**Kick-off: bushing for generator step-up transformers**

Our transformer customers need a way to bring generator current through the earthed tank cover. We will build an oil-to-air transformer bushing with oil-impregnated paper insulation, 300 a year.

**Rating**
- 24 kV, 50 Hz; 125 kV impulse; 55 kV for one minute.
- 16 kA continuous. The paper stays below 105 °C with tank oil at 90 °C and air at 40 °C.
- In air: at least 220 mm clearance and 600 mm creepage. In the tank's oil: at least 130 mm of each.

**What it fits**
- Tank cover: non-magnetic steel, 25 mm thick, 360 mm opening, twelve M16 studs on a 425 mm circle. The lower end goes in through the opening.
- Generator bus: eight flexible links with 80 mm wide ends, drilled for M12 at 40 mm pitch (DIN 43673).
- Winding: two lead packs facing each other 200 mm apart, each with 3 × 2 holes for M12 at 40 mm.
- Room: 550 mm above the cover and 450 mm below it, inside a 550 mm circle on the cover.
- Mass: 200 kg at most, for the site hoist.

**Duty**
- Outdoors, rain and dust, −25 to +40 °C, mounted up to 30° from vertical. The paper must stay under oil.
- 3,150 N sideways on the air terminal, in any direction, without a joint opening.
- Its own oil filling, sealed from the tank and the air.
- At a shutdown, staff measure the insulation with a test lead that ends in a 4 mm socket, without opening the oil. That point is earthed in service and withstands 2 kV when open.

**Cost**
Works cost below €4,000. Processes and suppliers are open.

## Design

## What 16 kA and a hot tank ask for

Three loads shape the bushing.

- **Current.** I keep the mean density, taken over the whole metal section, below 1.5 A/mm² everywhere. At 50 Hz, hot aluminium carries current mainly in its outer 14 mm.
- **Voltage.** 24/√3 = 14 kV to earth in service, 125 kV at impulse. The danger is at the edges of the earthed flange.
- **Heat.** Aluminium grows more than porcelain, so any clamped stack loosens when hot.

No closed ring of magnetic steel may surround the conductor, because it would heat up.

## Choosing the layout

| Question | Chosen | Alternative | Why it loses |
|---|---|---|---|
| Conductor metal | aluminium, 240 mm | copper, about 180 mm for the same loss | 750 mm of it weighs 170 kg of the 200 allowed |
| Conductor form | solid | tube with 25 mm wall | 16,900 mm² to lead heat down, against 45,200 |
| Holding the porcelain | stack clamped by the conductor | cemented metal sleeves | 10 mm cement and a 12 mm wall round a 334 mm shell make 378 mm, too wide for the opening |
| Clamp | disc springs | rigid nut | see below |
| Air terminal | box of four plates | one two-sided plate | four links a side make it 320 mm wide and about 48 mm thick, and the current avoids its middle |

From the bottom up, the stack is spring clamp, lower porcelain, flange, upper porcelain and top ring. The conductor takes the return load in tension.

## Getting current in and heat out

The conductor is 6101-T6 bar. Its loss is about 4.1×10⁻⁸ × 0.75 / 0.0102 × 16,000² = 770 W. The solid section leads heat down to 34 slots in the tank's oil, each 5 mm wide. They add about 0.14 m² of surface.

The lower end has two flats, 200 mm apart, for the winding leads. At the top, a ring is welded on from two 12 mm bevels. Counting only those 24 mm, the seam has 18,100 mm² and carries 0.88 A/mm².

Four plates stand on the ring, each 190 mm wide and 25 mm thick, with room for two link ends. Through a row of holes they keep 4 × (190 − 48) × 25 = 14,200 mm², or 1.13 A/mm². The 10 mm fillet welds at their feet are the tightest place: about 12,200 mm² of throat, 1.3 A/mm². Open corners let air inside and take lifting slings.

## Stepping the voltage down through the paper

Kraft paper is wound on the conductor to 260 mm diameter. Four aluminium foils and an earthed copper foil lie between its turns, with 2.0 mm of paper under the first and 1.4 mm under the last. They shorten outward, so the five layers have similar capacitances, about 590 pF in series. The outer layer takes 21% of the voltage: 0.21 × 14 / 1.375 = 2.1 kV/mm in service and 19 kV/mm at impulse.

The earth foil reaches 27 mm below and 17 mm above the flange's spigots, so it screens their edges.

## Creepage without height

A plain shell with 600 mm of creepage would break the 550 mm height limit. The upper shell is 260 mm high and has three large and three small sheds. Following their rounded profile gives about 750 mm.

Fired porcelain varies by about 3%, so only its end faces are ground. Spigots of 281 mm enter the 292 mm bores, and a paper liner is wound on each to suit its shell.

## A clamp that follows 0.8 mm of growth

Hot, the conductor outgrows the shell by an estimated 0.8 mm. Under 71 kN, conductor and porcelain give only about 0.04 mm, so a rigid nut would lose its preload.

Twelve stacks of 13 disc springs, 40 mm across, are squeezed from 41 to 33 mm. Each gives about 5.9 kN, 71 kN in all. I estimate 65 kN hot and 76 kN cold.

A split ring in a conductor groove carries twelve M8 jack screws. Their heads seat when the springs are 33 mm long, which sets the preload without measuring. Their tips stand in the spring guides and keep the ring halves in the groove. The ring is non-magnetic; the steel springs, guides and screws are separate pieces and close no loop.

## Keeping oil in and rain out

Each porcelain end rests on a 1 mm cushion. The O-ring inside it has 7 mm cord in 5.5 mm of space, a 21% squeeze. Two more O-rings, squeezed 20%, let the support ring slide on the conductor.

The bushing holds 5.9 litres of free oil, about 0.8 in the paper, and 1.5 of nitrogen. Warming by 75 K swells the oil by about 0.38 litre. The gas then reaches 1.5/1.12 × 368/293 = 1.7 bar absolute. I design for 2 bar, as nitrogen also leaves the oil.

## Measuring without opening the oil

A lead joins the earth foil to a 4 mm brass pin in an epoxy bush, sealed in the flange by its own O-ring. The cap's spring presses on the pin's collar with about 12.5 N and earths it. Unscrewing the cap frees 13 mm of pin and leaves the oil seal alone.

## Materials and processes at 300 a year

| Piece | Material | Process and what it asks |
|---|---|---|
| Conductor | aluminium 6101-T6 | turned, milled; slots one cutter wide |
| Top ring | aluminium 6101-T6 | turned; seat finished after welding |
| Terminal plates | aluminium 6101-T6 | sawn flat bar; 3 mm to skim after welding |
| Flange | aluminium A356 | sand cast, machined; draft on collar and boss |
| Insulators | porcelain | turned as clay, fired, ends ground; round roots and tips |
| Core, liners | kraft paper | wound |
| Foils | aluminium, copper | cut, laid in during winding |
| Support ring, gland ring, spring seat | aluminium 6061-T6 | turned; pockets milled in the last two |
| Spring guides | steel 42CrMo4 | turned |
| Retaining ring halves | stainless 304 | cut from plate, ground, milled |
| Cushions | aramid sheet | die cut |
| Tap body, stem, cap | stainless 303, brass C360, brass C360 | turned |
| Tap bush | epoxy | cast round the stem |

The €4,000 aim settles the flange: cut from solid, it would need a 51 kg blank for about 14 kg of part, so it is cast.

Disc springs, shims, O-rings, screws, oil plug and rivets are bought to standard sizes.

## Building it upside down

1. Weld ring and plates to the conductor, leak-test, finish-machine and silver the contact faces.
2. Wind the core with its foils and tap lead.
3. Stand the conductor on its air terminal. Add upper porcelain, flange, lower porcelain, support ring, gland ring and springs, with liners, cushions and seals.
4. Press the spring seat down, slide in the ring halves and tighten the jack screws crosswise.
5. Solder the tap lead to the pin; fit bush, tap body and cap.
6. Turn upright, dry under vacuum, fill, saturate the oil with nitrogen and plug.

## Check against the brief

| Target | Verdict |
|---|---|
| 125 kV impulse, 55 kV | to be tested |
| Paper below 105 °C at 16 kA | to be tested; estimate 104 °C |
| Air 220 / 600 mm | met: 262 / about 750 mm |
| Tank oil 130 mm | met: 154 mm along the lower porcelain. Inside the bushing, bare conductor comes within about 90 mm of the flange, past the end of the graded paper; the impulse test must prove that |
| Cover opening and studs | met: 345 mm at the widest below the flange; twelve 18 mm holes |
| Links and leads | met: four pads of 4 × 3 M12; two flats of 3 × 2 |
| 550 above, 450 below | met: 496 and 404 mm, both from the cover's top face |
| 550 mm circle | met: 486 mm over the earth screw |
| 200 kg | met: about 172 kg |
| 3,150 N sideways | met by calculation: 3,150 × 373 / 79 = 15 kN needed at the links' centre, 17 kN at the terminal's top; an estimated 51 kN left hot, after gas and O-ring forces |
| Paper under oil, −25 °C and 30° | not shown: by estimate cold oil stands 74 mm over the core, tilt takes 70. The 4 mm left must cover dipping error, the fired bore and oil drawn as samples; these must be added up before release, and the filling level raised or the core shortened to suit |
| Sealed filling | to be tested at 2 bar and at −25 °C |
| Rain and dust | to be tested with spray; O-rings close the porcelain ends and the test cap, but the gasket between flange and cover isn't in the model yet and must be added before release |
| Test point | missed: the 4 mm pin is earthed only while its cap is on; 2 kV to be tested |
| €4,000 | not costed; served by the cast flange, a terminal of stock flat bar and bought springs. Prices of all pieces and the hours for winding, welding and drying must be summed before release |

Weak spots that stay open:

- The thermal margin is 1 K, on an estimate; if the heat run uses it up, the conductor needs deeper slots. In a bus duct at 70 °C the paper would reach about 110 °C, so the current must come down there.
- The solid conductor is over half the mass.
- A shell fired 3% small leaves only 2 mm of cushion width, at 35 MPa. Shells need gauging outside as well as inside, to a smallest diameter that a crushing test of the cushion has yet to set.
- The jack screws push 24 mm outside the groove's land and try to tilt the ring halves. The stress in ring and land must be worked out, and the clamp needs a proof load.

One hazard I don't accept: only the test cap earths the foil, and if it is forgotten after a measurement, the foil floats to several kilovolts, which can shock someone or burn through the bush and light the oil. Before release, the tap must be changed so that it earths the pin by itself whenever the test lead is off. Still to be worked out is a spring contact that the lead's socket lifts off the pin and that closes again before the socket has left it: its gap for 2 kV, its room under the cap, and the outside size of the socket, which the brief doesn't give. The model doesn't have this contact.

design.py (build123d, millimetres) builds the pieces and their assembly, and ends with product, the parts list, where each made piece names the folder of its shop programs. Its other words: bodies: what moves as one, the first standing still; joins: how the copies of a body hold; joints: a tree, each at 0 in the pose drawn; after: joints that move first; holds_by: the pair that keeps a setting, or hand, or load; stops: copies that meet at the end of a range; springs: their two ends; order: each copy with the way it comes from, and how far; show: about six seconds of the product at work; stands: false if it is held, hung or bolted down; mounted: what a wall, door or bench holds; comes_out: pulls right out; part_of: the larger machine; in_place: wound, tied or threaded where it sits; carries: the load of its use; yearly: how many are made in a year; spec: the ratings, loads, sizes and flows of such a product; tools: tool points with their payload; harnesses: wires and cables with their ends, holds and runs, cut to length; fills: oil, gas, sand, potting or vacuum in a vessel, not drawn.

FILE: design.py
"""High-current oil-to-air transformer bushing, 24 kV, 16 kA, with an oil-impregnated paper condenser core."""
from math import radians, tan

from build123d import *


TURN = 22.5  # of the whole bushing about its axis
HEIGHT = 900
EDGE = 1.5  # chamfer of rims

# Porcelain shells and their end joints
SHELL_R = 167
SHELL_BORE_R = 146  # as fired; only the ends are ground
OIL_SHELL_H, AIR_SHELL_H = 152, 260
SHEDS = [(201, 46), (230, 69)]  # small and large: radius, height of the lowest tip
SHED_PAIRS, SHED_PITCH = 3, 67
SHED_TIP, SHED_TIP_R, SHED_ROOT_R = 7, 3.5, 5
SHED_SLOPE, SHED_UNDERSLOPE = 21, 8
CUSHION_T, CUSHION_R = 1, 169  # lies outside the O-ring and keeps the rain from it
END_SEAL_BORE, END_SEAL_CORD = 304, 7
END_GROOVE_R0, END_GROOVE_R1, END_GROOVE_DEPTH = 149.5, 158.5, 4.5  # the outer wall grips its ring
SPIGOT_R, SPIGOT_H = 140.5, 10  # leaves room for a liner in the smallest fired bore
LINER_PLAY = 0.3  # a paper liner is wound on each spigot to suit its shell, with room to grow when hot

# Spring clamp at the oil end
RETAINER_R, RETAINER_Z, RETAINER_T, RETAINER_GAP = 151, 126, 24, 2
SEAT_R, SEAT_Z, SEAT_T = 168, 159, 18
SUPPORT_R, GLAND_Z, GLAND_T, SUPPORT_T = 172.5, 187, 17, 19
SPRINGS, SPRING_CIRCLE_R, SPRING_START = 12, 142.5, 15
DISCS, DISC_D, DISC_BORE, DISC_T = 13, 40, 20.4, 2.25  # DIN 2093 A 40, in series: 41 long when free, 5.9 kN at 33
SHIM_BORE, SHIM_T = 28, 1  # DIN 988
POCKET_D, POCKET_DEPTH = 40.6, 13
GUIDE_D, GUIDE_L, GUIDE_COLLAR_D, GUIDE_COLLAR_T, STUB_D, STUB_HOLE = 20, 33, 25, 2, 14.05, 14
STUB_L = SEAT_T - POCKET_DEPTH
JACK_D, JACK_L = 8, 40  # their heads seat on the retaining ring at the right preload
JACK_CLEAR_D, JACK_CLEAR_DEPTH = 8.5, 8
JACK_RECESS_DEPTH = RETAINER_Z + JACK_L - SEAT_Z  # the tips stand in the guides and keep the ring halves in their groove
ROD_SEAL_BORE, ROD_SEAL_CORD, ROD_GROOVE_DEPTH, ROD_GROOVE_W, ROD_GROOVE_ZS = 238, 5, 4, 6.7, (4, 15)

# Flange
FLANGE_H, PLATE_R, PLATE_Z, PLATE_T = 90, 235, 27, 30
PLATE_TOP = PLATE_Z + PLATE_T
COLLAR_R, COLLAR_DRAFT, COLLAR_FILLET = 171, 1.5, 3
FLANGE_BORE_R = 137
BOLTS, BOLT_START, BOLT_CIRCLE, BOLT_HOLE, SPOT_D, SPOT_DEPTH = 12, 15, 425, 18, 32, 1.5  # M16 tank studs
BOSS_FACE, BOSS_ROOT, BOSS_W, BOSS_ROOT_W, BOSS_TOP, BOSS_CORNER = 179, 165, 34, 64, 89, 14
EARTH_Z = 49  # set down from the rim's top edge to leave a wall over the thread
EARTH_SCREW_D, EARTH_SCREW_L, EARTH_CORE_D, EARTH_DEPTH = 8, 16, 6.8, 16
STRAP_ANGLES, STRAP_SEAT_D, STRAP_SEAT_DEPTH = (120, 240), 25, 0.5  # flat and bare under the earth strap's lug
TAG_EYE, TAG_TIP, TAG_REACH, TAG_HOLE, TAG_WIRE_HOLE, TAG_T = 14, 7, 15, 8.4, 3, 1
LABEL_ANGLE, LABEL_ARC, LABEL_Z, LABEL_H, LABEL_T = -102, 27, 74, 22, 0.8
RIVET_ARC, RIVET_D, RIVET_L, RIVET_HOLE, RIVET_DEPTH = 22, 3, 6, 3.3, 8

# Heights of the stack
SUPPORT_Z = GLAND_Z + GLAND_T
OIL_SHELL_Z = SUPPORT_Z + SUPPORT_T + CUSHION_T
FLANGE_Z = OIL_SHELL_Z + OIL_SHELL_H + CUSHION_T
AIR_SHELL_Z = FLANGE_Z + FLANGE_H + CUSHION_T
TOP_RING_Z = AIR_SHELL_Z + AIR_SHELL_H + CUSHION_T
GUIDE_Z = SEAT_Z + STUB_L
SPRING_Z = GUIDE_Z + GUIDE_COLLAR_T
SPRING_L = GLAND_Z + POCKET_DEPTH - SHIM_T - SPRING_Z

# Conductor, a solid bolt that leads its heat down to the fins; both terminals take bar ends drilled to DIN 43673, M12 at 40
BARREL_R = 120
FOOT_R = 118.5  # the conductor seals pass clear over the oil terminal's edges
RING_BORE_R, SUPPORT_BORE_R, TOP_RING_BORE_R = BARREL_R + 0.5, BARREL_R + 0.25, BARREL_R + 0.1
GROOVE_R, GROOVE_W, LEAD_IN = 112, RETAINER_T + 0.3, 5
RETAINER_BORE_R = GROOVE_R + 0.2
TOP_RING_R, TOP_RING_T = 187, 21
WELD_BEVEL = 12  # from above and below; the seams fill both
DECK_Z = TOP_RING_Z + TOP_RING_T
PAD_H = HEIGHT - DECK_Z
PADS_ACROSS, PAD_W, PAD_T, BRIDGE_H, BRIDGE_CORNER, WINDOW_FILLET = 296, 190, 25, 30, 20, 6
PAD_SKIM, PAD_FOOT_H = 3, 10  # the contact face is skimmed after welding, down to the seam
HOLE_PITCH, M12, M12_CORE, M12_SINK = 40, 12, 10.2, 14
M12_DEPTH, RUN_OUT = 24, 6  # a blind thread, and what is drilled past one
AIR_HOLES, AIR_HOLES_Z = (4, 3), 840
OIL_HOLES, OIL_HOLES_Z = (3, 2), 75
FLATS_ACROSS, FLAT_H = 200, 116
SLOTS, SLOT_STEP, SLOT_W, SLOT_L, SLOT_Z = 17, 5.5, 5, 108, 67
SLOT_DEPTH = 20
SLOT_ANGLES = [side + (k - SLOTS // 2) * SLOT_STEP for side in (90, 270) for k in range(SLOTS)]
PLUG_D, PLUG_THREAD, PLUG_RING_D, PLUG_RING_T, FINE_PITCH = 16, 16, 20, 1.5, 1.5
WELL_D, WELL_DEPTH = PLUG_D - FINE_PITCH, 140  # under the plug, to fill, to sample and to dip the level
OIL_WAY_D, OIL_WAY_ZS = 12, (620, 700)  # join the well to the room round the core, under and over the oil level

# Condenser core
CORE_R, CORE_Z, CORE_H, CORE_STEP = 130, 245, 320, 5  # its top stays under oil at -25 C and 30 degrees of tilt
FOIL_T = 0.025
FOILS = [(122, 35, 270), (123.9, 50, 241), (125.7, 65, 212), (127.3, 80, 183), (128.7, 95, 154)]  # radius, foot, length: nearly equal capacitors
LEAD_HOLE_D, LEAD_Z = 14, 430  # lets the tap lead out through the last turns
LEAD_L, LEAD_LOOP = 120, 20  # reaches 45 out of the port; its slack lies so many degrees round the core

# Test tap, measured outward from the face of its boss
TAP_Z, TAP_AF, TAP_HEX_H, CAP_H, CAP_END_D, CAP_CHAMFER = 75, 24, 8, 40, 22, 4
TAP_D, TAP_L = 20, 14  # M20 x 1.5 into the flange
CAP_D, CAP_PITCH, NIPPLE_L, CAP_THREAD = 16, 1, 9, 11  # M16 x 1 for the cap
TAP_BORE, RELIEF = 11, (2, 0.8)  # width and depth of a thread relief, in pitches
TAP_SEAL_BORE, TAP_SEAL_CORD, TAP_RECESS_D, TAP_RECESS_DEPTH = 17, 2, 20.5, 1.5  # the recess grips its ring
PORT_D, PORT_THREAD, PORT_CONE, PORT_DEPTH = 14, 15.5, (18, 22), 30  # the cone leads the bush's O-ring into its bore
KEY_L, KEY_W, KEY_PLAY = 13, 8, 0.4  # a slot in the port's floor keeps the bush from turning
BUSH_D, BUSH_COLLAR_D, BUSH_FLOAT, BUSH_Z0 = 8, 13.9, 0.5, -34
BUSH_NOSE = 14  # clearance in air from the body's mouth to the stem
BUSH_Z1 = TAP_HEX_H + NIPPLE_L + BUSH_NOSE
BUSH_SEAL_BORE, BUSH_SEAL_CORD, BUSH_GROOVE_D, BUSH_GROOVE_W, BUSH_GROOVE_Z = 10.5, 2, 10.8, 2.7, -27
STEM_D, STEM_Z0, STEM_COLLAR_D, STEM_COLLAR_T, PIN_L, PIN_CHAMFER = 4, -38, 8, 1, 13, 0.5  # takes a 4 mm test socket
STEM_KEY_D, STEM_KEY_Z, STEM_KEY_W, STEM_KNURL, CUP_D, CUP_DEPTH = 3, -19, 2, (-31, -21), 2, 4
TAP_SPRING_D, TAP_SPRING_WIRE, TAP_SPRING_COILS, TAP_SPRING_L, TAP_SPRING_FREE = 7, 0.8, 6, 14, 19
TAP_SPRING_Z = BUSH_Z1 + STEM_COLLAR_T
STEM_Z1 = TAP_SPRING_Z + PIN_L
CAP_DEPTH = TAP_SPRING_Z + TAP_SPRING_L - TAP_HEX_H
CAP_SEAT_D, CAP_SEAT_DEPTH = 6.7, 2  # grips the spring's closed end coils
CAP_OFF = 40 * 360  # clear of the test pin; the thread lets go after 8 turns, and the rest is a straight pull

# Heads and sockets of standard parts
EARTH_HEAD_D, EARTH_HEAD_H, EARTH_SLOT, EARTH_SLOT_ANGLE = 13, 5, 2, 35  # ISO 1207
LOCK_WASHER_D, LOCK_WASHER_T = 12.7, 2  # DIN 7980
JACK_HEAD_D, JACK_HEAD_H, JACK_KEY, JACK_SOCKET = 14, 4.4, 5, 2.6  # ISO 7380
PLUG_L, PLUG_HEAD_D, PLUG_HEAD_H, PLUG_KEY, PLUG_SOCKET = 12, 21, 3, 8, 7.5  # DIN 908
RIVET_HEAD_D, RIVET_HEAD_H = 5.2, 1.8  # ISO 8746

UP = (Align.CENTER, Align.CENTER, Align.MIN)
DOWN = (Align.CENTER, Align.CENTER, Align.MAX)
FLIP = Rot(180, 0, 0)


def radial(angle, r, z):
    """A place on the side, turned from the front by angle: its z points outward, its y upward."""
    return Rot(0, 0, angle) * Pos(0, -r, z) * Rot(90, 0, 0)


def collar_r(z):
    """Radius of the flange's drafted upper collar."""
    return COLLAR_R - (z - PLATE_TOP) * tan(radians(COLLAR_DRAFT))


def rim(r, z0, z1):
    """Section of a rim with both edges chamfered, from the bottom up."""
    return [(r - EDGE, z0), (r, z0 + EDGE), (r, z1 - EDGE), (r - EDGE, z1)]


def band(r0, r1, z0, z1):
    """Section of a plain ring or groove."""
    return [(r0, z0), (r1, z0), (r1, z1), (r0, z1)]


def shell_wall(h):
    """Section of a porcelain's wall."""
    return [*rim(SHELL_R, 0, h), (SHELL_BORE_R + EDGE, h), (SHELL_BORE_R, h - EDGE), (SHELL_BORE_R, EDGE), (SHELL_BORE_R + EDGE, 0)]


def end_groove(z, way):
    """Section of the O-ring groove in a face at z that looks up (1) or down (-1)."""
    return band(END_GROOVE_R0, END_GROOVE_R1, z - way * END_GROOVE_DEPTH, z)


LABEL_R = collar_r(LABEL_Z)
LABEL_PLACE = radial(LABEL_ANGLE, LABEL_R, LABEL_Z) * Rot(-COLLAR_DRAFT, 0, 0)
RIVET_PLACES = [Pos(0, 0, -LABEL_R) * Rot(0, side * RIVET_ARC / 2, 0) * Pos(0, 0, LABEL_R + LABEL_T) for side in (-1, 1)]
STRAP_PLACES = [radial(a, PLATE_R, PLATE_Z + PLATE_T / 2) for a in STRAP_ANGLES]
BARREL_OUTLINE = [
    (FOOT_R - EDGE, 0), (FOOT_R, EDGE), (FOOT_R, RETAINER_Z), (GROOVE_R, RETAINER_Z),
    (GROOVE_R, RETAINER_Z + GROOVE_W), (FOOT_R, RETAINER_Z + GROOVE_W), (BARREL_R, RETAINER_Z + GROOVE_W + LEAD_IN),
    (BARREL_R, DECK_Z - WELD_BEVEL), (BARREL_R - WELD_BEVEL, DECK_Z)]
TOP_RING_OUTLINE = [(SPIGOT_R, -SPIGOT_H), (SPIGOT_R, 0), *rim(TOP_RING_R, 0, TOP_RING_T)]
TOP_RING_BORE = [(TOP_RING_BORE_R + WELD_BEVEL, -SPIGOT_H), (TOP_RING_BORE_R, WELD_BEVEL - SPIGOT_H), (TOP_RING_BORE_R, TOP_RING_T)]
FLANGE_UNDERSIDE = [
    (SPIGOT_R, -SPIGOT_H), (SPIGOT_R, 0), (COLLAR_R - EDGE, 0), (COLLAR_R, EDGE), (COLLAR_R, PLATE_Z),
    *rim(PLATE_R, PLATE_Z, PLATE_TOP)]
SUPPORT_OUTLINE = [*rim(SUPPORT_R, 0, SUPPORT_T), (SPIGOT_R, SUPPORT_T), (SPIGOT_R, SUPPORT_T + SPIGOT_H)]
SUPPORT_GROOVES = [end_groove(SUPPORT_T, 1), *[band(BARREL_R, BARREL_R + ROD_GROOVE_DEPTH, z, z + ROD_GROOVE_W) for z in ROD_GROOVE_ZS]]


def tube(r0, r1, h):
    with BuildPart() as part:
        with BuildSketch():
            Circle(r1)
            Circle(r0, mode=Mode.SUBTRACT)
        extrude(amount=h)
    return part.part


def make_conductor():
    with BuildPart() as conductor:
        with BuildSketch(Plane.XZ):
            Polygon((0, 0), *BARREL_OUTLINE, (0, DECK_Z), align=None)
        revolve(axis=Axis.Z)
        with Locations(*[radial(a, FLATS_ACROSS / 2, FLAT_H / 2) for a in (0, 180)]):  # contact flats
            Box(2 * BARREL_R, FLAT_H, BARREL_R, align=UP, mode=Mode.SUBTRACT)
        with Locations(*[radial(a, FLATS_ACROSS / 2, OIL_HOLES_Z) for a in (0, 180)]):
            with GridLocations(HOLE_PITCH, HOLE_PITCH, *OIL_HOLES):
                Hole(M12 / 2, M12_DEPTH)
                Hole(M12_CORE / 2, M12_DEPTH + RUN_OUT)
        with BuildSketch(*[radial(a, BARREL_R, SLOT_Z) for a in SLOT_ANGLES]):  # cooling fins
            SlotOverall(SLOT_L, SLOT_W, rotation=90)
        extrude(amount=-SLOT_DEPTH, mode=Mode.SUBTRACT)
        with Locations((0, 0, DECK_Z)):
            Hole(PLUG_D / 2, PLUG_THREAD)
            Hole(WELL_D / 2, WELL_DEPTH)
        with Locations(*[radial(0, BARREL_R, z) for z in OIL_WAY_ZS]):
            Hole(OIL_WAY_D / 2, BARREL_R)
    return conductor.part


def make_top_ring():
    with BuildPart() as ring:
        with BuildSketch(Plane.XZ):
            Polygon(*TOP_RING_OUTLINE, *TOP_RING_BORE[::-1], align=None)
            Polygon(*end_groove(0, -1), align=None, mode=Mode.SUBTRACT)
        revolve(axis=Axis.Z)
    return ring.part


def make_terminal_plate():
    """A pad of the air terminal, its contact face at z = 0; its mitred ears bridge the corner windows."""
    half = PADS_ACROSS / 2
    with BuildPart() as plate:
        with BuildSketch(Plane.XZ):
            Polygon((0, -PAD_T), (half - PAD_T, -PAD_T), (half - BRIDGE_CORNER / 2, -BRIDGE_CORNER / 2),
                    (half - BRIDGE_CORNER - PAD_SKIM, PAD_SKIM), (0, PAD_SKIM), align=None)
            mirror(about=Plane.YZ)
        extrude(amount=-PAD_H)
        with BuildSketch(), Locations((-half, 0), (half, 0)):  # windows
            RectangleRounded(PADS_ACROSS - PAD_W, 2 * (PAD_H - BRIDGE_H), WINDOW_FILLET)
        extrude(amount=PAD_T, both=True, mode=Mode.SUBTRACT)
        with BuildSketch(Plane.YZ), Locations((PAD_FOOT_H, 0)):  # contact face
            RectangleRounded(PAD_H, PAD_T, PAD_SKIM, align=Align.MIN)
        extrude(amount=half, both=True, mode=Mode.SUBTRACT)
        with Locations((0, AIR_HOLES_Z - DECK_Z)), GridLocations(HOLE_PITCH, HOLE_PITCH, *AIR_HOLES):
            CounterSinkHole(M12 / 2, M12_SINK / 2, PAD_T, 90)
    return plate.part


def make_air_insulator():
    with BuildPart() as shell:
        with BuildSketch(Plane.XZ) as section:
            Polygon(*shell_wall(AIR_SHELL_H), align=None)
            for r, z in SHEDS:
                under, over = ((r - SHELL_R) * tan(radians(a)) for a in (SHED_UNDERSLOPE, SHED_SLOPE))
                with Locations(*[(0, z + k * SHED_PITCH) for k in range(SHED_PAIRS)]):
                    Polygon((SHELL_R, under), (r, 0), (r, SHED_TIP), (SHELL_R, SHED_TIP + over), align=None)
            fillet(section.vertices().group_by(Axis.X)[-3].sort_by(Axis.Y)[1:-1], SHED_ROOT_R)
            fillet([v for tips in section.vertices().group_by(Axis.X)[-2:] for v in tips], SHED_TIP_R)
        revolve(axis=Axis.Z)
    return shell.part


def make_oil_insulator():
    with BuildPart() as shell:
        with BuildSketch(Plane.XZ):
            Polygon(*shell_wall(OIL_SHELL_H), align=None)
        revolve(axis=Axis.Z)
    return shell.part


def tap_boss():
    with BuildPart() as boss:
        for r, w in ((BOSS_ROOT, BOSS_ROOT_W), (BOSS_FACE, BOSS_W)):
            with BuildSketch(radial(0, r, PLATE_TOP)) as face:
                Trapezoid(w, BOSS_TOP - PLATE_TOP, 90 - 2 * COLLAR_DRAFT, align=(Align.CENTER, Align.MIN))
                fillet(face.vertices().group_by(Axis.Y)[-1], BOSS_CORNER)
        loft()
    return boss.part


def make_flange():
    with BuildPart() as flange:
        with BuildSketch(Plane.XZ) as section:
            Polygon((FLANGE_BORE_R, -SPIGOT_H), *FLANGE_UNDERSIDE, (COLLAR_R, PLATE_TOP), (collar_r(FLANGE_H), FLANGE_H),
                    (SPIGOT_R, FLANGE_H), (SPIGOT_R, FLANGE_H + SPIGOT_H), (FLANGE_BORE_R, FLANGE_H + SPIGOT_H), align=None)
            fillet(section.vertices().sort_by_distance((COLLAR_R, PLATE_TOP, 0))[0], COLLAR_FILLET)
            for z, way in ((0, -1), (FLANGE_H, 1)):
                Polygon(*end_groove(z, way), align=None, mode=Mode.SUBTRACT)
        revolve(axis=Axis.Z)
        add(tap_boss())
        with Locations((0, 0, PLATE_TOP)), PolarLocations(BOLT_CIRCLE / 2, BOLTS, BOLT_START):
            CounterBoreHole(BOLT_HOLE / 2, SPOT_D / 2, SPOT_DEPTH)
        with Locations(radial(0, BOSS_FACE, TAP_Z)):  # tap port
            Hole(TAP_D / 2, PORT_THREAD)
            Hole((TAP_D - FINE_PITCH) / 2, PORT_CONE[0])
            with Locations((0, 0, -PORT_CONE[1])):
                Cone(PORT_D / 2, (TAP_D - FINE_PITCH) / 2, PORT_CONE[1] - PORT_CONE[0], align=UP, mode=Mode.SUBTRACT)
            Hole(PORT_D / 2, PORT_DEPTH)
        with BuildSketch(radial(0, BOSS_FACE, TAP_Z)):
            SlotOverall(KEY_L, KEY_W)
        extrude(amount=CORE_R - BOSS_FACE, mode=Mode.SUBTRACT)
        with Locations(radial(0, PLATE_R, EARTH_Z)):
            Hole(EARTH_SCREW_D / 2, EARTH_DEPTH)
            Hole(EARTH_CORE_D / 2, EARTH_DEPTH + RUN_OUT)
        with Locations(*STRAP_PLACES):  # for the tank's earth strap
            CounterBoreHole(M12 / 2, STRAP_SEAT_D / 2, STRAP_SEAT_DEPTH, M12_DEPTH)
            Hole(M12_CORE / 2, M12_DEPTH + RUN_OUT)
        with Locations(LABEL_PLACE), Locations(*RIVET_PLACES):
            Hole(RIVET_D / 2, RIVET_DEPTH)
    return flange.part


def make_support_ring():
    with BuildPart() as ring:
        with BuildSketch(Plane.XZ):
            Polygon((SUPPORT_BORE_R, 0), *SUPPORT_OUTLINE, (SUPPORT_BORE_R, SUPPORT_T + SPIGOT_H), align=None)
            for groove in SUPPORT_GROOVES:
                Polygon(*groove, align=None, mode=Mode.SUBTRACT)
        revolve(axis=Axis.Z)
    return ring.part


def make_gland_ring():
    with BuildPart() as ring:
        Cylinder(SUPPORT_R, GLAND_T, align=UP)
        chamfer(ring.edges().filter_by(GeomType.CIRCLE), EDGE)
        Hole(RING_BORE_R)
        with PolarLocations(SPRING_CIRCLE_R, SPRINGS, SPRING_START):
            Cylinder(POCKET_D / 2, POCKET_DEPTH, align=UP, mode=Mode.SUBTRACT)
    return ring.part


def make_spring_seat():
    with BuildPart() as seat:
        Cylinder(SEAT_R, SEAT_T, align=UP)
        chamfer(seat.edges().filter_by(GeomType.CIRCLE), EDGE)
        Hole(RING_BORE_R)
        with Locations((0, 0, SEAT_T)), PolarLocations(SPRING_CIRCLE_R, SPRINGS, SPRING_START):
            CounterBoreHole(STUB_HOLE / 2, POCKET_D / 2, POCKET_DEPTH)
    return seat.part


def make_spring_guide():
    with BuildPart() as guide:
        Cylinder(GUIDE_D / 2, GUIDE_L, align=UP)
        Cylinder(GUIDE_COLLAR_D / 2, GUIDE_COLLAR_T, align=UP)
        Cylinder(STUB_D / 2, STUB_L, align=DOWN)
        chamfer(guide.edges().sort_by(Axis.Z)[-1], EDGE)
        chamfer(guide.edges().sort_by(Axis.Z)[0], PIN_CHAMFER)
        with Locations((0, 0, -STUB_L)):
            Hole(JACK_CLEAR_D / 2, JACK_RECESS_DEPTH)
    return guide.part


def make_retaining_ring_half():
    with BuildPart() as half:
        Cylinder(RETAINER_R, RETAINER_T, align=UP)
        chamfer(half.edges().filter_by(GeomType.CIRCLE), EDGE)
        Hole(RETAINER_BORE_R)
        with PolarLocations(SPRING_CIRCLE_R, SPRINGS, SPRING_START):
            Hole(JACK_D / 2)
            Hole(JACK_CLEAR_D / 2, JACK_CLEAR_DEPTH)
        split(bisect_by=Plane.XZ.offset(RETAINER_GAP / 2))
    return half.part


def make_clamp_spring():
    """A stack of disc springs as fitted: the gaps between them open outward and inward in turn."""
    pitch, inner, outer = SPRING_L / DISCS, DISC_BORE / 2, DISC_D / 2
    with BuildPart() as stack:
        with BuildSketch(Plane.XZ):
            Polygon(*band(inner, outer, 0, SPRING_L), align=None)
            for k in range(DISCS + 1):
                shut, wide = (outer - 1, inner) if k % 2 else (inner + 1, outer)
                with Locations((0, k * pitch)):
                    Polygon((shut, 0), (wide, DISC_T - pitch), (wide, pitch - DISC_T), align=None, mode=Mode.SUBTRACT)
        revolve(axis=Axis.Z)
    return stack.part


def make_spring_shim():
    return tube(SHIM_BORE / 2, DISC_D / 2, SHIM_T)


def make_cushion_washer():
    return tube(END_GROOVE_R1, CUSHION_R, CUSHION_T)


def make_spigot_liner():
    return tube(SPIGOT_R, SHELL_BORE_R - LINER_PLAY, SPIGOT_H)


def make_core_paper():
    """One web of kraft paper, with the foils between its turns."""
    with BuildPart() as core:
        with BuildSketch(Plane.XZ):
            Polygon(*band(BARREL_R, CORE_R, 0, CORE_H), align=None)
            for k, (r, z, _) in enumerate(FOILS, 1):
                for end in (0, CORE_H):  # slit narrower at each foil
                    Polygon(*band(r, CORE_R, end - k * CORE_STEP, end + k * CORE_STEP), align=None, mode=Mode.SUBTRACT)
                Polygon(*band(r, r + FOIL_T, z, CORE_H), align=None, mode=Mode.SUBTRACT)  # the gap stays open above the foil
        revolve(axis=Axis.Z)
        with BuildPart(mode=Mode.SUBTRACT):  # window over the earth foil
            with Locations(radial(0, CORE_R, LEAD_Z - CORE_Z)):
                Cylinder(LEAD_HOLE_D / 2, CORE_R - BARREL_R)
            Cylinder(FOILS[-1][0], CORE_H, align=UP, mode=Mode.SUBTRACT)
    return core.part


def make_foil(k):
    r, _, length = FOILS[k]
    return tube(r, r + FOIL_T, length)


def threaded_end(d, pitch, length):
    """A male thread on z = 0, with its relief and chamfer."""
    width, sink = (k * pitch for k in RELIEF)
    with BuildPart() as end:
        Cylinder(d / 2 - sink, width, align=UP)
        with Locations((0, 0, width)):
            Cylinder(d / 2, length - width, align=UP)
        chamfer(end.edges().sort_by(Axis.Z)[-1], 1)
    return end.part


def make_tap_body():
    with BuildPart() as body:
        with BuildSketch():
            RegularPolygon(TAP_AF / 2, 6, major_radius=False)
        extrude(amount=TAP_HEX_H)
        add(FLIP * threaded_end(TAP_D, FINE_PITCH, TAP_L))
        add(Pos(0, 0, TAP_HEX_H) * threaded_end(CAP_D, CAP_PITCH, NIPPLE_L))
        Hole(TAP_BORE / 2)
    return body.part


def make_tap_stem():
    with BuildPart() as stem:
        with BuildSketch(Plane.XZ):
            Polygon(*band(0, STEM_D / 2, STEM_Z0, STEM_Z1), align=None)
            Polygon(*band(0, STEM_COLLAR_D / 2, BUSH_Z1, TAP_SPRING_Z), align=None)
            Polygon(*band(STEM_KEY_D / 2, STEM_D, STEM_KEY_Z, STEM_KEY_Z + STEM_KEY_W), align=None, mode=Mode.SUBTRACT)
        revolve(axis=Axis.Z)
        chamfer(stem.edges().sort_by(Axis.Z)[-1], PIN_CHAMFER)
        with Locations((0, 0, STEM_Z0)):  # solder cup
            Hole(CUP_D / 2, CUP_DEPTH)
    return stem.part


def make_tap_bush():
    with BuildPart() as bush:
        with BuildSketch(Plane.XZ):
            Polygon(*band(0, BUSH_D / 2, -PORT_DEPTH, BUSH_Z1), align=None)
            Polygon(*band(0, BUSH_COLLAR_D / 2, -PORT_DEPTH, -TAP_L - BUSH_FLOAT), align=None)
            Polygon(*band(BUSH_GROOVE_D / 2, PORT_D / 2, BUSH_GROOVE_Z, BUSH_GROOVE_Z + BUSH_GROOVE_W), align=None, mode=Mode.SUBTRACT)
        revolve(axis=Axis.Z)
        with BuildSketch(Plane.XY.offset(-PORT_DEPTH)):  # key
            SlotOverall(KEY_L - KEY_PLAY, KEY_W - KEY_PLAY)
        extrude(amount=BUSH_Z0 + PORT_DEPTH)
        add(make_tap_stem(), mode=Mode.SUBTRACT)
    return bush.part


def make_tap_cap():
    with BuildPart() as cap:
        Cylinder(CAP_END_D / 2 + CAP_CHAMFER, CAP_H, align=UP)
        chamfer(cap.edges().sort_by(Axis.Z)[-1], CAP_CHAMFER)
        with BuildSketch():
            RegularPolygon(TAP_AF / 2, 6, major_radius=False)
        extrude(amount=CAP_H, mode=Mode.INTERSECT)
        Hole(TAP_RECESS_D / 2, TAP_RECESS_DEPTH)
        Hole(CAP_D / 2, CAP_THREAD)
        Hole((CAP_D - CAP_PITCH) / 2, CAP_DEPTH - CAP_SEAT_DEPTH)
        Hole(CAP_SEAT_D / 2, CAP_DEPTH)
    return cap.part


def make_tap_spring():
    return tube(TAP_SPRING_D / 2 - TAP_SPRING_WIRE, TAP_SPRING_D / 2, TAP_SPRING_L)


def make_nameplate():
    with BuildPart() as plate:
        with BuildSketch(Plane.XZ):
            with BuildLine():
                CenterArc((0, -LABEL_R), LABEL_R + LABEL_T / 2, 90 - LABEL_ARC / 2, LABEL_ARC)
            trace(line_width=LABEL_T)
        extrude(amount=LABEL_H / 2, both=True)
        with Locations(*RIVET_PLACES):
            Hole(RIVET_HOLE / 2)
    return plate.part


def make_earth_tag():
    with BuildPart() as tag:
        with BuildSketch():
            Circle(TAG_EYE / 2)
            SlotCenterPoint((TAG_REACH / 2, 0), (TAG_REACH, 0), TAG_TIP)
        extrude(amount=TAG_T)
        Hole(TAG_HOLE / 2)
        with Locations((TAG_REACH, 0)):
            Hole(TAG_WIRE_HOLE / 2)
    return tag.part


def make_earth_screw():
    with BuildPart() as screw:
        Cylinder(EARTH_HEAD_D / 2, EARTH_HEAD_H, align=UP)
        fillet(screw.edges().sort_by(Axis.Z)[-1], 1)
        Cylinder(EARTH_SCREW_D / 2, EARTH_SCREW_L, align=DOWN)
        with Locations((0, 0, EARTH_HEAD_H)):
            Box(2 * EARTH_HEAD_D, EARTH_SLOT, EARTH_SLOT, align=DOWN, mode=Mode.SUBTRACT)
    return screw.part


def make_lock_washer():
    with BuildPart() as washer:
        add(tube(LOCK_WASHER_D / 2 - LOCK_WASHER_T, LOCK_WASHER_D / 2, LOCK_WASHER_T))
        with Locations(Location((LOCK_WASHER_D / 2, 0, LOCK_WASHER_T / 2), (30, 0, 0))):
            Box(LOCK_WASHER_D / 2, 0.3, 4 * LOCK_WASHER_T, mode=Mode.SUBTRACT)
    return washer.part


def make_jack_screw():
    with BuildPart() as screw:
        Cylinder(JACK_HEAD_D / 2, JACK_HEAD_H, align=UP)
        fillet(screw.edges().sort_by(Axis.Z)[-1], 3.8)
        Cylinder(JACK_D / 2, JACK_L, align=DOWN)
        chamfer(screw.edges().sort_by(Axis.Z)[0], 0.6)
        with BuildSketch(Plane.XY.offset(JACK_HEAD_H)):
            RegularPolygon(JACK_KEY / 2, 6, major_radius=False)
        extrude(amount=-JACK_SOCKET, mode=Mode.SUBTRACT)
    return screw.part


def make_oil_plug():
    with BuildPart() as plug:
        Cylinder(PLUG_HEAD_D / 2, PLUG_HEAD_H, align=UP)
        Cylinder(PLUG_D / 2, PLUG_L, align=DOWN)
        with BuildSketch(Plane.XY.offset(PLUG_HEAD_H)):
            RegularPolygon(PLUG_KEY / 2, 6, major_radius=False)
        extrude(amount=-PLUG_SOCKET, mode=Mode.SUBTRACT)
    return plug.part


def make_plug_seal():
    return tube(PLUG_D / 2 + 0.1, PLUG_RING_D / 2, PLUG_RING_T)


def make_rivet():
    with BuildPart() as rivet:
        Cylinder(RIVET_HEAD_D / 2, RIVET_HEAD_H, align=UP)
        fillet(rivet.edges().sort_by(Axis.Z)[-1], 1.6)
        Cylinder(RIVET_D / 2, RIVET_L, align=DOWN)
    return rivet.part


def make_o_ring(bore, cord):
    with BuildPart() as ring:
        Torus((bore + cord) / 2, cord / 2)  # drawn unsqueezed
    return ring.part


def level(z):
    return Location((0, 0, z), (0, 0, TURN))


TAP = level(FLANGE_Z) * radial(0, BOSS_FACE, TAP_Z)
EARTH = level(FLANGE_Z) * radial(0, PLATE_R, EARTH_Z)
LABEL = level(FLANGE_Z) * LABEL_PLACE
SHELL_SEATS = [level(TOP_RING_Z) * FLIP, level(FLANGE_Z + FLANGE_H), level(FLANGE_Z) * FLIP, level(SUPPORT_Z + SUPPORT_T)]
SPRING_PLACES = PolarLocations(SPRING_CIRCLE_R, SPRINGS, SPRING_START).locations

if __name__ == "__main__":
    plate, rivet = make_terminal_plate(), make_rivet()
    cushion, liner = make_cushion_washer(), make_spigot_liner()
    spring, shim, guide = make_clamp_spring(), make_spring_shim(), make_spring_guide()
    half, jack = make_retaining_ring_half(), make_jack_screw()
    end_seal, rod_seal = make_o_ring(END_SEAL_BORE, END_SEAL_CORD), make_o_ring(ROD_SEAL_BORE, ROD_SEAL_CORD)
    assembly = Compound(children=[
        level(0) * make_conductor(),  # Conductor-1
        level(TOP_RING_Z) * make_top_ring(),  # Top ring-1
        *[level(0) * radial(a, PADS_ACROSS / 2, DECK_Z) * plate for a in (0, 90, 180, 270)],  # Terminal plate
        level(DECK_Z) * make_plug_seal(),  # Plug seal-1
        level(DECK_Z + PLUG_RING_T) * make_oil_plug(),  # Oil plug-1
        level(CORE_Z) * make_core_paper(),  # Core paper-1
        level(CORE_Z + FOILS[0][1]) * make_foil(0),  # Grading foil A-1
        level(CORE_Z + FOILS[1][1]) * make_foil(1),  # Grading foil B-1
        level(CORE_Z + FOILS[2][1]) * make_foil(2),  # Grading foil C-1
        level(CORE_Z + FOILS[3][1]) * make_foil(3),  # Grading foil D-1
        level(CORE_Z + FOILS[4][1]) * make_foil(4),  # Earth foil-1
        level(AIR_SHELL_Z) * make_air_insulator(),  # Air insulator-1
        level(FLANGE_Z) * make_flange(),  # Flange-1
        level(OIL_SHELL_Z) * make_oil_insulator(),  # Oil insulator-1
        *[seat * cushion for seat in SHELL_SEATS],  # Cushion washer
        *[seat * liner for seat in SHELL_SEATS],  # Spigot liner
        *[seat * Pos(0, 0, (CUSHION_T - END_GROOVE_DEPTH) / 2) * end_seal for seat in SHELL_SEATS],  # End seal
        level(SUPPORT_Z) * make_support_ring(),  # Support ring-1
        *[level(SUPPORT_Z + z + ROD_GROOVE_W / 2) * rod_seal for z in ROD_GROOVE_ZS],  # Conductor seal
        level(GLAND_Z) * make_gland_ring(),  # Gland ring-1
        *[level(SPRING_Z + SPRING_L) * place * shim for place in SPRING_PLACES],  # Spring shim
        *[level(SPRING_Z) * place * spring for place in SPRING_PLACES],  # Clamp spring
        *[level(GUIDE_Z) * place * guide for place in SPRING_PLACES],  # Spring guide
        level(SEAT_Z) * make_spring_seat(),  # Spring seat-1
        *[level(RETAINER_Z) * Rot(0, 0, a) * half for a in (0, 180)],  # Retaining ring half
        *[level(RETAINER_Z) * place * FLIP * jack for place in SPRING_PLACES],  # Jack screw
        TAP * Pos(0, 0, BUSH_GROOVE_Z + BUSH_GROOVE_W / 2) * make_o_ring(BUSH_SEAL_BORE, BUSH_SEAL_CORD),  # Bush seal-1
        TAP * make_tap_bush(),  # Tap bush-1
        TAP * make_tap_stem(),  # Tap stem-1
        TAP * make_tap_body(),  # Tap body-1
        TAP * Pos(0, 0, TAP_HEX_H + TAP_RECESS_DEPTH / 2) * make_o_ring(TAP_SEAL_BORE, TAP_SEAL_CORD),  # Tap seal-1
        TAP * Pos(0, 0, TAP_SPRING_Z) * make_tap_spring(),  # Tap spring-1
        TAP * Pos(0, 0, TAP_HEX_H) * make_tap_cap(),  # Tap cap-1
        EARTH * make_earth_tag(),  # Earth tag-1
        EARTH * Pos(0, 0, TAG_T) * make_lock_washer(),  # Lock washer-1
        EARTH * Location((0, 0, TAG_T + LOCK_WASHER_T), (0, 0, EARTH_SLOT_ANGLE)) * make_earth_screw(),  # Earth screw-1
        LABEL * make_nameplate(),  # Nameplate-1
        *[LABEL * place * rivet for place in RIVET_PLACES],  # Rivet
    ])


def point(place, x=0, y=0, z=0):
    return list((place * Pos(x, y, z)).position)


def outward(place):
    return list(place.z_axis.direction)


def copies(name, count):
    return [f"{name}-{k + 1}" for k in range(count)]


def made(folder, material, finish, **more):
    return {"folder": folder, "material": material, "finish": finish, **more}


def o_ring(bore, cord):
    return {"bought": f"ORING {bore}x{cord}", "material": "rubber FKM", "finish": "black rubber"}


def thread(male, d, pitch, z0, z1, place=Location()):
    return {"male": male, "d": d, "pitch": pitch, "from": point(place, z=z0), "to": point(place, z=z1)}


def put(way, travel, *names):
    return {"put": list(names), "from": way, "travel": travel}


def dress(k, way):
    """Liner, cushion and O-ring go onto the k-th seat before its porcelain comes."""
    return [{"put": [f"Spigot liner-{k}"], "in_place": "wound"},
            *[put(way, DECK_Z, f"{name}-{k}") for name in ("Cushion washer", "End seal")]]


OUT, IN, AIR_END, OIL_END = outward(TAP), outward(TAP * FLIP), [0, 0, 1], [0, 0, -1]
PAD = level(0) * radial(0, PADS_ACROSS / 2, AIR_HOLES_Z)
YELLOW_ZINC = "#d4b23c zinc steel"
GRADING_FOILS = [f"Grading foil {letter}" for letter in "ABCD"]
FOIL_NAMES = [*GRADING_FOILS, "Earth foil"]
SEAT_OWNERS = ["Top ring-1", "Flange-1", "Flange-1", "Support ring-1"]
PLATES = copies("Terminal plate", 4)

product = {
    "name": "High-current oil-impregnated paper transformer bushing",
    "yearly": 300,
    "part_of": "generator step-up transformer",
    "pieces": {
        "Conductor": made("conductor", "aluminium 6101-T6", "aluminium"),  # its two contact faces are silvered
        "Top ring": made("top_ring", "aluminium 6101-T6", "aluminium"),
        "Terminal plate": made("terminal_plate", "aluminium 6101-T6", "aluminium"),  # its contact face is silvered
        "Core paper": made("core_paper", "insulation winding", "#b08850 paper"),
        **{name: made(name.lower().replace(" ", "_"), "aluminium winding", "aluminium", flexible=True) for name in GRADING_FOILS},
        "Earth foil": made("earth_foil", "copper winding", "copper", flexible=True),
        "Air insulator": made("air_insulator", "porcelain", "#3c1408 glaze"),
        "Oil insulator": made("oil_insulator", "porcelain", "#3c1408 glaze"),
        "Flange": made("flange", "aluminium A356", "#8f9aa0 paint",
                       threads=[thread(False, TAP_D, FINE_PITCH, 0, -PORT_THREAD, radial(0, BOSS_FACE, TAP_Z))]),
        "Cushion washer": made("cushion_washer", "aramid paper", "#c8b8a0 card"),
        "Spigot liner": made("spigot_liner", "insulation winding", "#b08850 paper"),
        "Support ring": made("support_ring", "aluminium 6061-T6", "aluminium"),
        "Gland ring": made("gland_ring", "aluminium 6061-T6", "aluminium"),
        "Spring seat": made("spring_seat", "aluminium 6061-T6", "aluminium"),
        "Spring guide": made("spring_guide", "alloy steel 42CrMo4", "blackened steel"),
        "Retaining ring half": made("retaining_ring_half", "stainless steel 304", "stainless steel"),
        "Tap body": made("tap_body", "stainless steel 303", "stainless steel",
                         threads=[thread(True, TAP_D, FINE_PITCH, -RELIEF[0] * FINE_PITCH, -TAP_L),
                                  thread(True, CAP_D, CAP_PITCH, TAP_HEX_H + RELIEF[0] * CAP_PITCH, TAP_HEX_H + NIPPLE_L)]),
        "Tap bush": made("tap_bush", "cast epoxy", "#8a4a2a plastic"),
        "Tap stem": made("tap_stem", "brass C360", "brass"),
        "Tap spring": made("tap_spring", "stainless steel 304", "stainless steel", flexible=True),
        "Tap cap": made("tap_cap", "brass C360", "nickel", threads=[thread(False, CAP_D, CAP_PITCH, TAP_RECESS_DEPTH, CAP_THREAD)]),
        "Earth tag": made("earth_tag", "steel DC01", YELLOW_ZINC),
        "Nameplate": made("nameplate", "aluminium 5052-H32", "aluminium"),
        "End seal": o_ring(END_SEAL_BORE, END_SEAL_CORD),
        "Conductor seal": o_ring(ROD_SEAL_BORE, ROD_SEAL_CORD),
        "Tap seal": o_ring(TAP_SEAL_BORE, TAP_SEAL_CORD),
        "Bush seal": o_ring(BUSH_SEAL_BORE, BUSH_SEAL_CORD),
        "Clamp spring": {"bought": f"disc spring DIN 2093 A, 40 x 20.4 x 2.25, 6500 N, stack of {DISCS} in series", "material": "spring steel 51CrV4",
                         "finish": "blackened steel", "grams": 213},
        "Spring shim": {"bought": "shim ring 28 x 40 x 1, steel, DIN 988", "material": "spring steel", "finish": "blackened steel", "grams": 5},
        "Jack screw": {"bought": f"ISO7380 M{JACK_D}x{JACK_L}", "finish": "zinc steel"},
        "Oil plug": {"bought": "screw plug DIN908 M16x1.5, stainless, hexagon socket 8", "material": "stainless steel 304",
                     "finish": "stainless steel", "grams": 22, "threads": [thread(True, PLUG_D, FINE_PITCH, -1.5 * FINE_PITCH, -PLUG_L)]},
        "Plug seal": {"bought": "flat sealing ring DIN 7603 16 x 20 x 1.5, aluminium", "material": "aluminium 1050-H14",
                      "finish": "aluminium", "grams": 0.4},
        "Earth screw": {"bought": "slotted cheese head screw ISO 1207 M8 x 16, steel, yellow zinc", "material": "cold-heading steel C10C",
                        "finish": YELLOW_ZINC, "grams": 11, "threads": [thread(True, EARTH_SCREW_D, 1.25, 0, -EARTH_SCREW_L)]},
        "Lock washer": {"bought": "spring lock washer M8, DIN 7980, square section, 8.1 x 12.7 x 2", "material": "spring steel",
                        "finish": YELLOW_ZINC, "grams": 1},
        "Rivet": {"bought": "grooved pin 3 x 6, round head, stainless, ISO 8746", "material": "stainless steel 304",
                  "finish": "stainless steel", "grams": 0.5},
    },
    # support and gland ring slide on the conductor, 0.8 up when it is hot and 0.6 down when it is cold
    "bodies": {"bushing": ["Flange-1"], "cap": ["Tap cap-1", "Tap spring-1", "Tap seal-1"]},
    "joins": [
        ["Top ring-1", "Conductor-1", "weld"],  # MIG, right through from both bevels, and tested for leaks
        *[[plate, "Top ring-1", "weld"] for plate in PLATES],  # MIG fillets of 10 all round the foot
        *[[plate, PLATES[k - 1], "weld"] for k, plate in enumerate(PLATES)],  # round the mitres
        ["Core paper-1", "Conductor-1", "glue"],  # the web's first turn is pasted
        *[[f"{name}-1", "Core paper-1", "linked"] for name in FOIL_NAMES],
        *[[liner, seat, "glue"] for liner, seat in zip(copies("Spigot liner", 4), SEAT_OWNERS)],  # pasted tape
        *[[washer, seat, "glue"] for washer, seat in zip(copies("Cushion washer", 4), SEAT_OWNERS)],  # gasket cement
        *[[guide, "Spring seat-1", "press"] for guide in copies("Spring guide", SPRINGS)],
        ["Tap bush-1", "Tap stem-1", "overmould"],  # on the stem's knurl and groove
        ["Tap spring-1", "Tap cap-1", "press"],  # its end coils are twisted into their seat and spring out against it
        ["Tap body-1", "Flange-1", "glue"],  # 30 Nm with a locking thread sealant; the cap takes 5 Nm
        *[[screw, f"Retaining ring half-{2 - 2 * k // SPRINGS}", "glue"] for k, screw in enumerate(copies("Jack screw", SPRINGS))],  # thread lock
        *[[rivet, "Flange-1", "press"] for rivet in copies("Rivet", 2)],  # they grip by ridges 0.2 over the hole, drawn plain
    ],
    "joints": [{"name": "tap cap", "type": "screw", "on": "bushing", "moves": "cap", "at": point(TAP), "axis": OUT,
                "pitch": CAP_PITCH, "range": [0, CAP_OFF], "comes_out": True, "holds_by": ["Tap seal-1", "Tap body-1"]}],
    "stops": [{"joint": "tap cap", "at": 0, "between": ["Tap cap-1", "Tap body-1"]}],
    # from spring guide to shim; the tap spring leaves with the cap and then grows to its free length
    "springs": [{"copy": name, "from": ["bushing", point(level(SPRING_Z) * place)], "to": ["bushing", point(level(SPRING_Z + SPRING_L) * place)]}
                for name, place in zip(copies("Clamp spring", SPRINGS), SPRING_PLACES)],
    "order": [
        {"put": ["Conductor-1"]},
        *[put(AIR_END, 200, name) for name in ("Top ring-1", *PLATES)],  # welded, then finish-machined, silvered and washed
        *[{"put": [f"{name}-1"], "in_place": "wound"} for name in ("Core paper", *FOIL_NAMES)],  # in one run of the winder
        *dress(1, OIL_END),  # stacked with the conductor standing on its air terminal
        put(OIL_END, DECK_Z, "Air insulator-1"),
        {"group": "flange", "steps": [{"put": ["Flange-1"]}, *dress(2, AIR_END), *dress(3, OIL_END)]},
        put(OIL_END, DECK_Z, "@flange"),  # a thread, laid through the port beforehand, draws the tap lead out
        put(OIL_END, DECK_Z, "Oil insulator-1"),
        {"group": "support", "steps": [{"put": ["Support ring-1"]}, *dress(4, AIR_END),
                                       put(OIL_END, 30, "Conductor seal-1"), put(AIR_END, 30, "Conductor seal-2")]},  # folded into their grooves
        *[put(OIL_END, 250, name) for name in ("@support", "Gland ring-1")],
        *[put(OIL_END, 250, *copies(name, SPRINGS)) for name in ("Spring shim", "Clamp spring")],
        {"group": "seat", "steps": [{"put": ["Spring seat-1"]}, put(AIR_END, 30, *copies("Spring guide", SPRINGS))]},
        put(OIL_END, 250, "@seat"),
        put(OUT, 200, "Retaining ring half-1"),  # a press holds the seat clear of the groove meanwhile
        put(IN, 200, "Retaining ring half-2"),
        put(OIL_END, 50, *copies("Jack screw", SPRINGS)),  # crosswise, until the heads seat
        {"group": "bush", "steps": [{"put": ["Tap stem-1"]}, {"put": ["Tap bush-1"], "in_place": "poured"}, put(IN, 20, "Bush seal-1")]},
        *[put(OUT, 90, name) for name in ("@bush", "Tap body-1")],
        {"group": "cap", "steps": [{"put": ["Tap cap-1"]}, put(IN, 50, "Tap spring-1"), put(IN, 30, "Tap seal-1")]},
        put(OUT, 90, "@cap"),
        # before the plug goes in, it is stood upright, dried hot under vacuum, filled, and left under nitrogen until the oil is saturated
        *[put(AIR_END, 200, name) for name in ("Plug seal-1", "Oil plug-1")],
        *[put(OUT, 30, name) for name in ("Earth tag-1", "Lock washer-1", "Earth screw-1")],
        put(outward(LABEL), 80, "Nameplate-1"),
        *[put(outward(LABEL * place), 80, name) for place, name in zip(RIVET_PLACES, copies("Rivet", 2))],
    ],
    "harnesses": [{
        "name": "Tap lead", "after": "Earth foil-1",  # soldered to the foil on the bench; the last turns of paper then bind its root
        "ends": {"foil": {"on": "Earth foil-1", "by": "solder", "out": OUT,
                          "at": point(level(0) * radial(0, FOILS[-1][0] + FOIL_T, LEAD_Z))},
                 "stem": {"on": "Tap stem-1", "by": "solder", "out": IN, "at": point(TAP, z=STEM_Z0)}},
        "runs": [["foil", LEAD_L, point(level(0) * radial(LEAD_LOOP, (CORE_R + FLANGE_BORE_R) / 2, (LEAD_Z + FLANGE_Z + TAP_Z) / 2)), "stem"]],
        "wires": [["TAP", "foil.1", "stem.1", "0.5 mm2 PTFE white", 0.004]]}],
    "show": [{"move": {"tap cap": CAP_OFF}, "seconds": 3}, {"move": {"tap cap": 0}, "seconds": 3}],
    # at 20 C the oil stands 100 under the plug's seat and 85 over the core, with nitrogen above it
    "fills": [{"in": "Air insulator-1", "of": "mineral oil", "litres": 5.9}, {"in": "Air insulator-1", "of": "nitrogen", "litres": 1.5}],
    "carries": [{"on": ["Terminal plate-1"], "newtons": 3150, "way": OUT}],
    "stands": False,
    "mounted": ["Flange-1"],
    "spec": {
        "volts": 24000, "amps": 16000, "hz": 50, "ka": 100, "bil_kv": 125, "watts_lost": 950, "cooling": "ONAN",
        "size": [2 * PLATE_R, 2 * PLATE_R, HEIGHT], "grams": 171500,
        "loads": [{"on": "Terminal plate-1", "newtons": 3150, "way": OUT, "at": point(PAD)},
                  *[{"in": name, "bar": 2} for name in ("Conductor-1", "Air insulator-1", "Oil insulator-1")]],
        "mates": [["Flange-1", f"PCD {BOLT_CIRCLE}"], ["Flange-1", "M12"], ["Conductor-1", "M12"], ["Conductor-1", f"holes {HOLE_PITCH}"],
                  ["Terminal plate-1", "M12"], ["Terminal plate-1", f"holes {HOLE_PITCH}"],
                  ["Terminal plate-1", "bar end 80", point(PAD, HOLE_PITCH, HOLE_PITCH / 2), OUT]],  # a tapped pad for two such bar ends
        "swap": {"pull": AIR_END, "grip": "Terminal plate-1", "live": False, "tools": True},  # on slings through the terminal's windows
    },
}
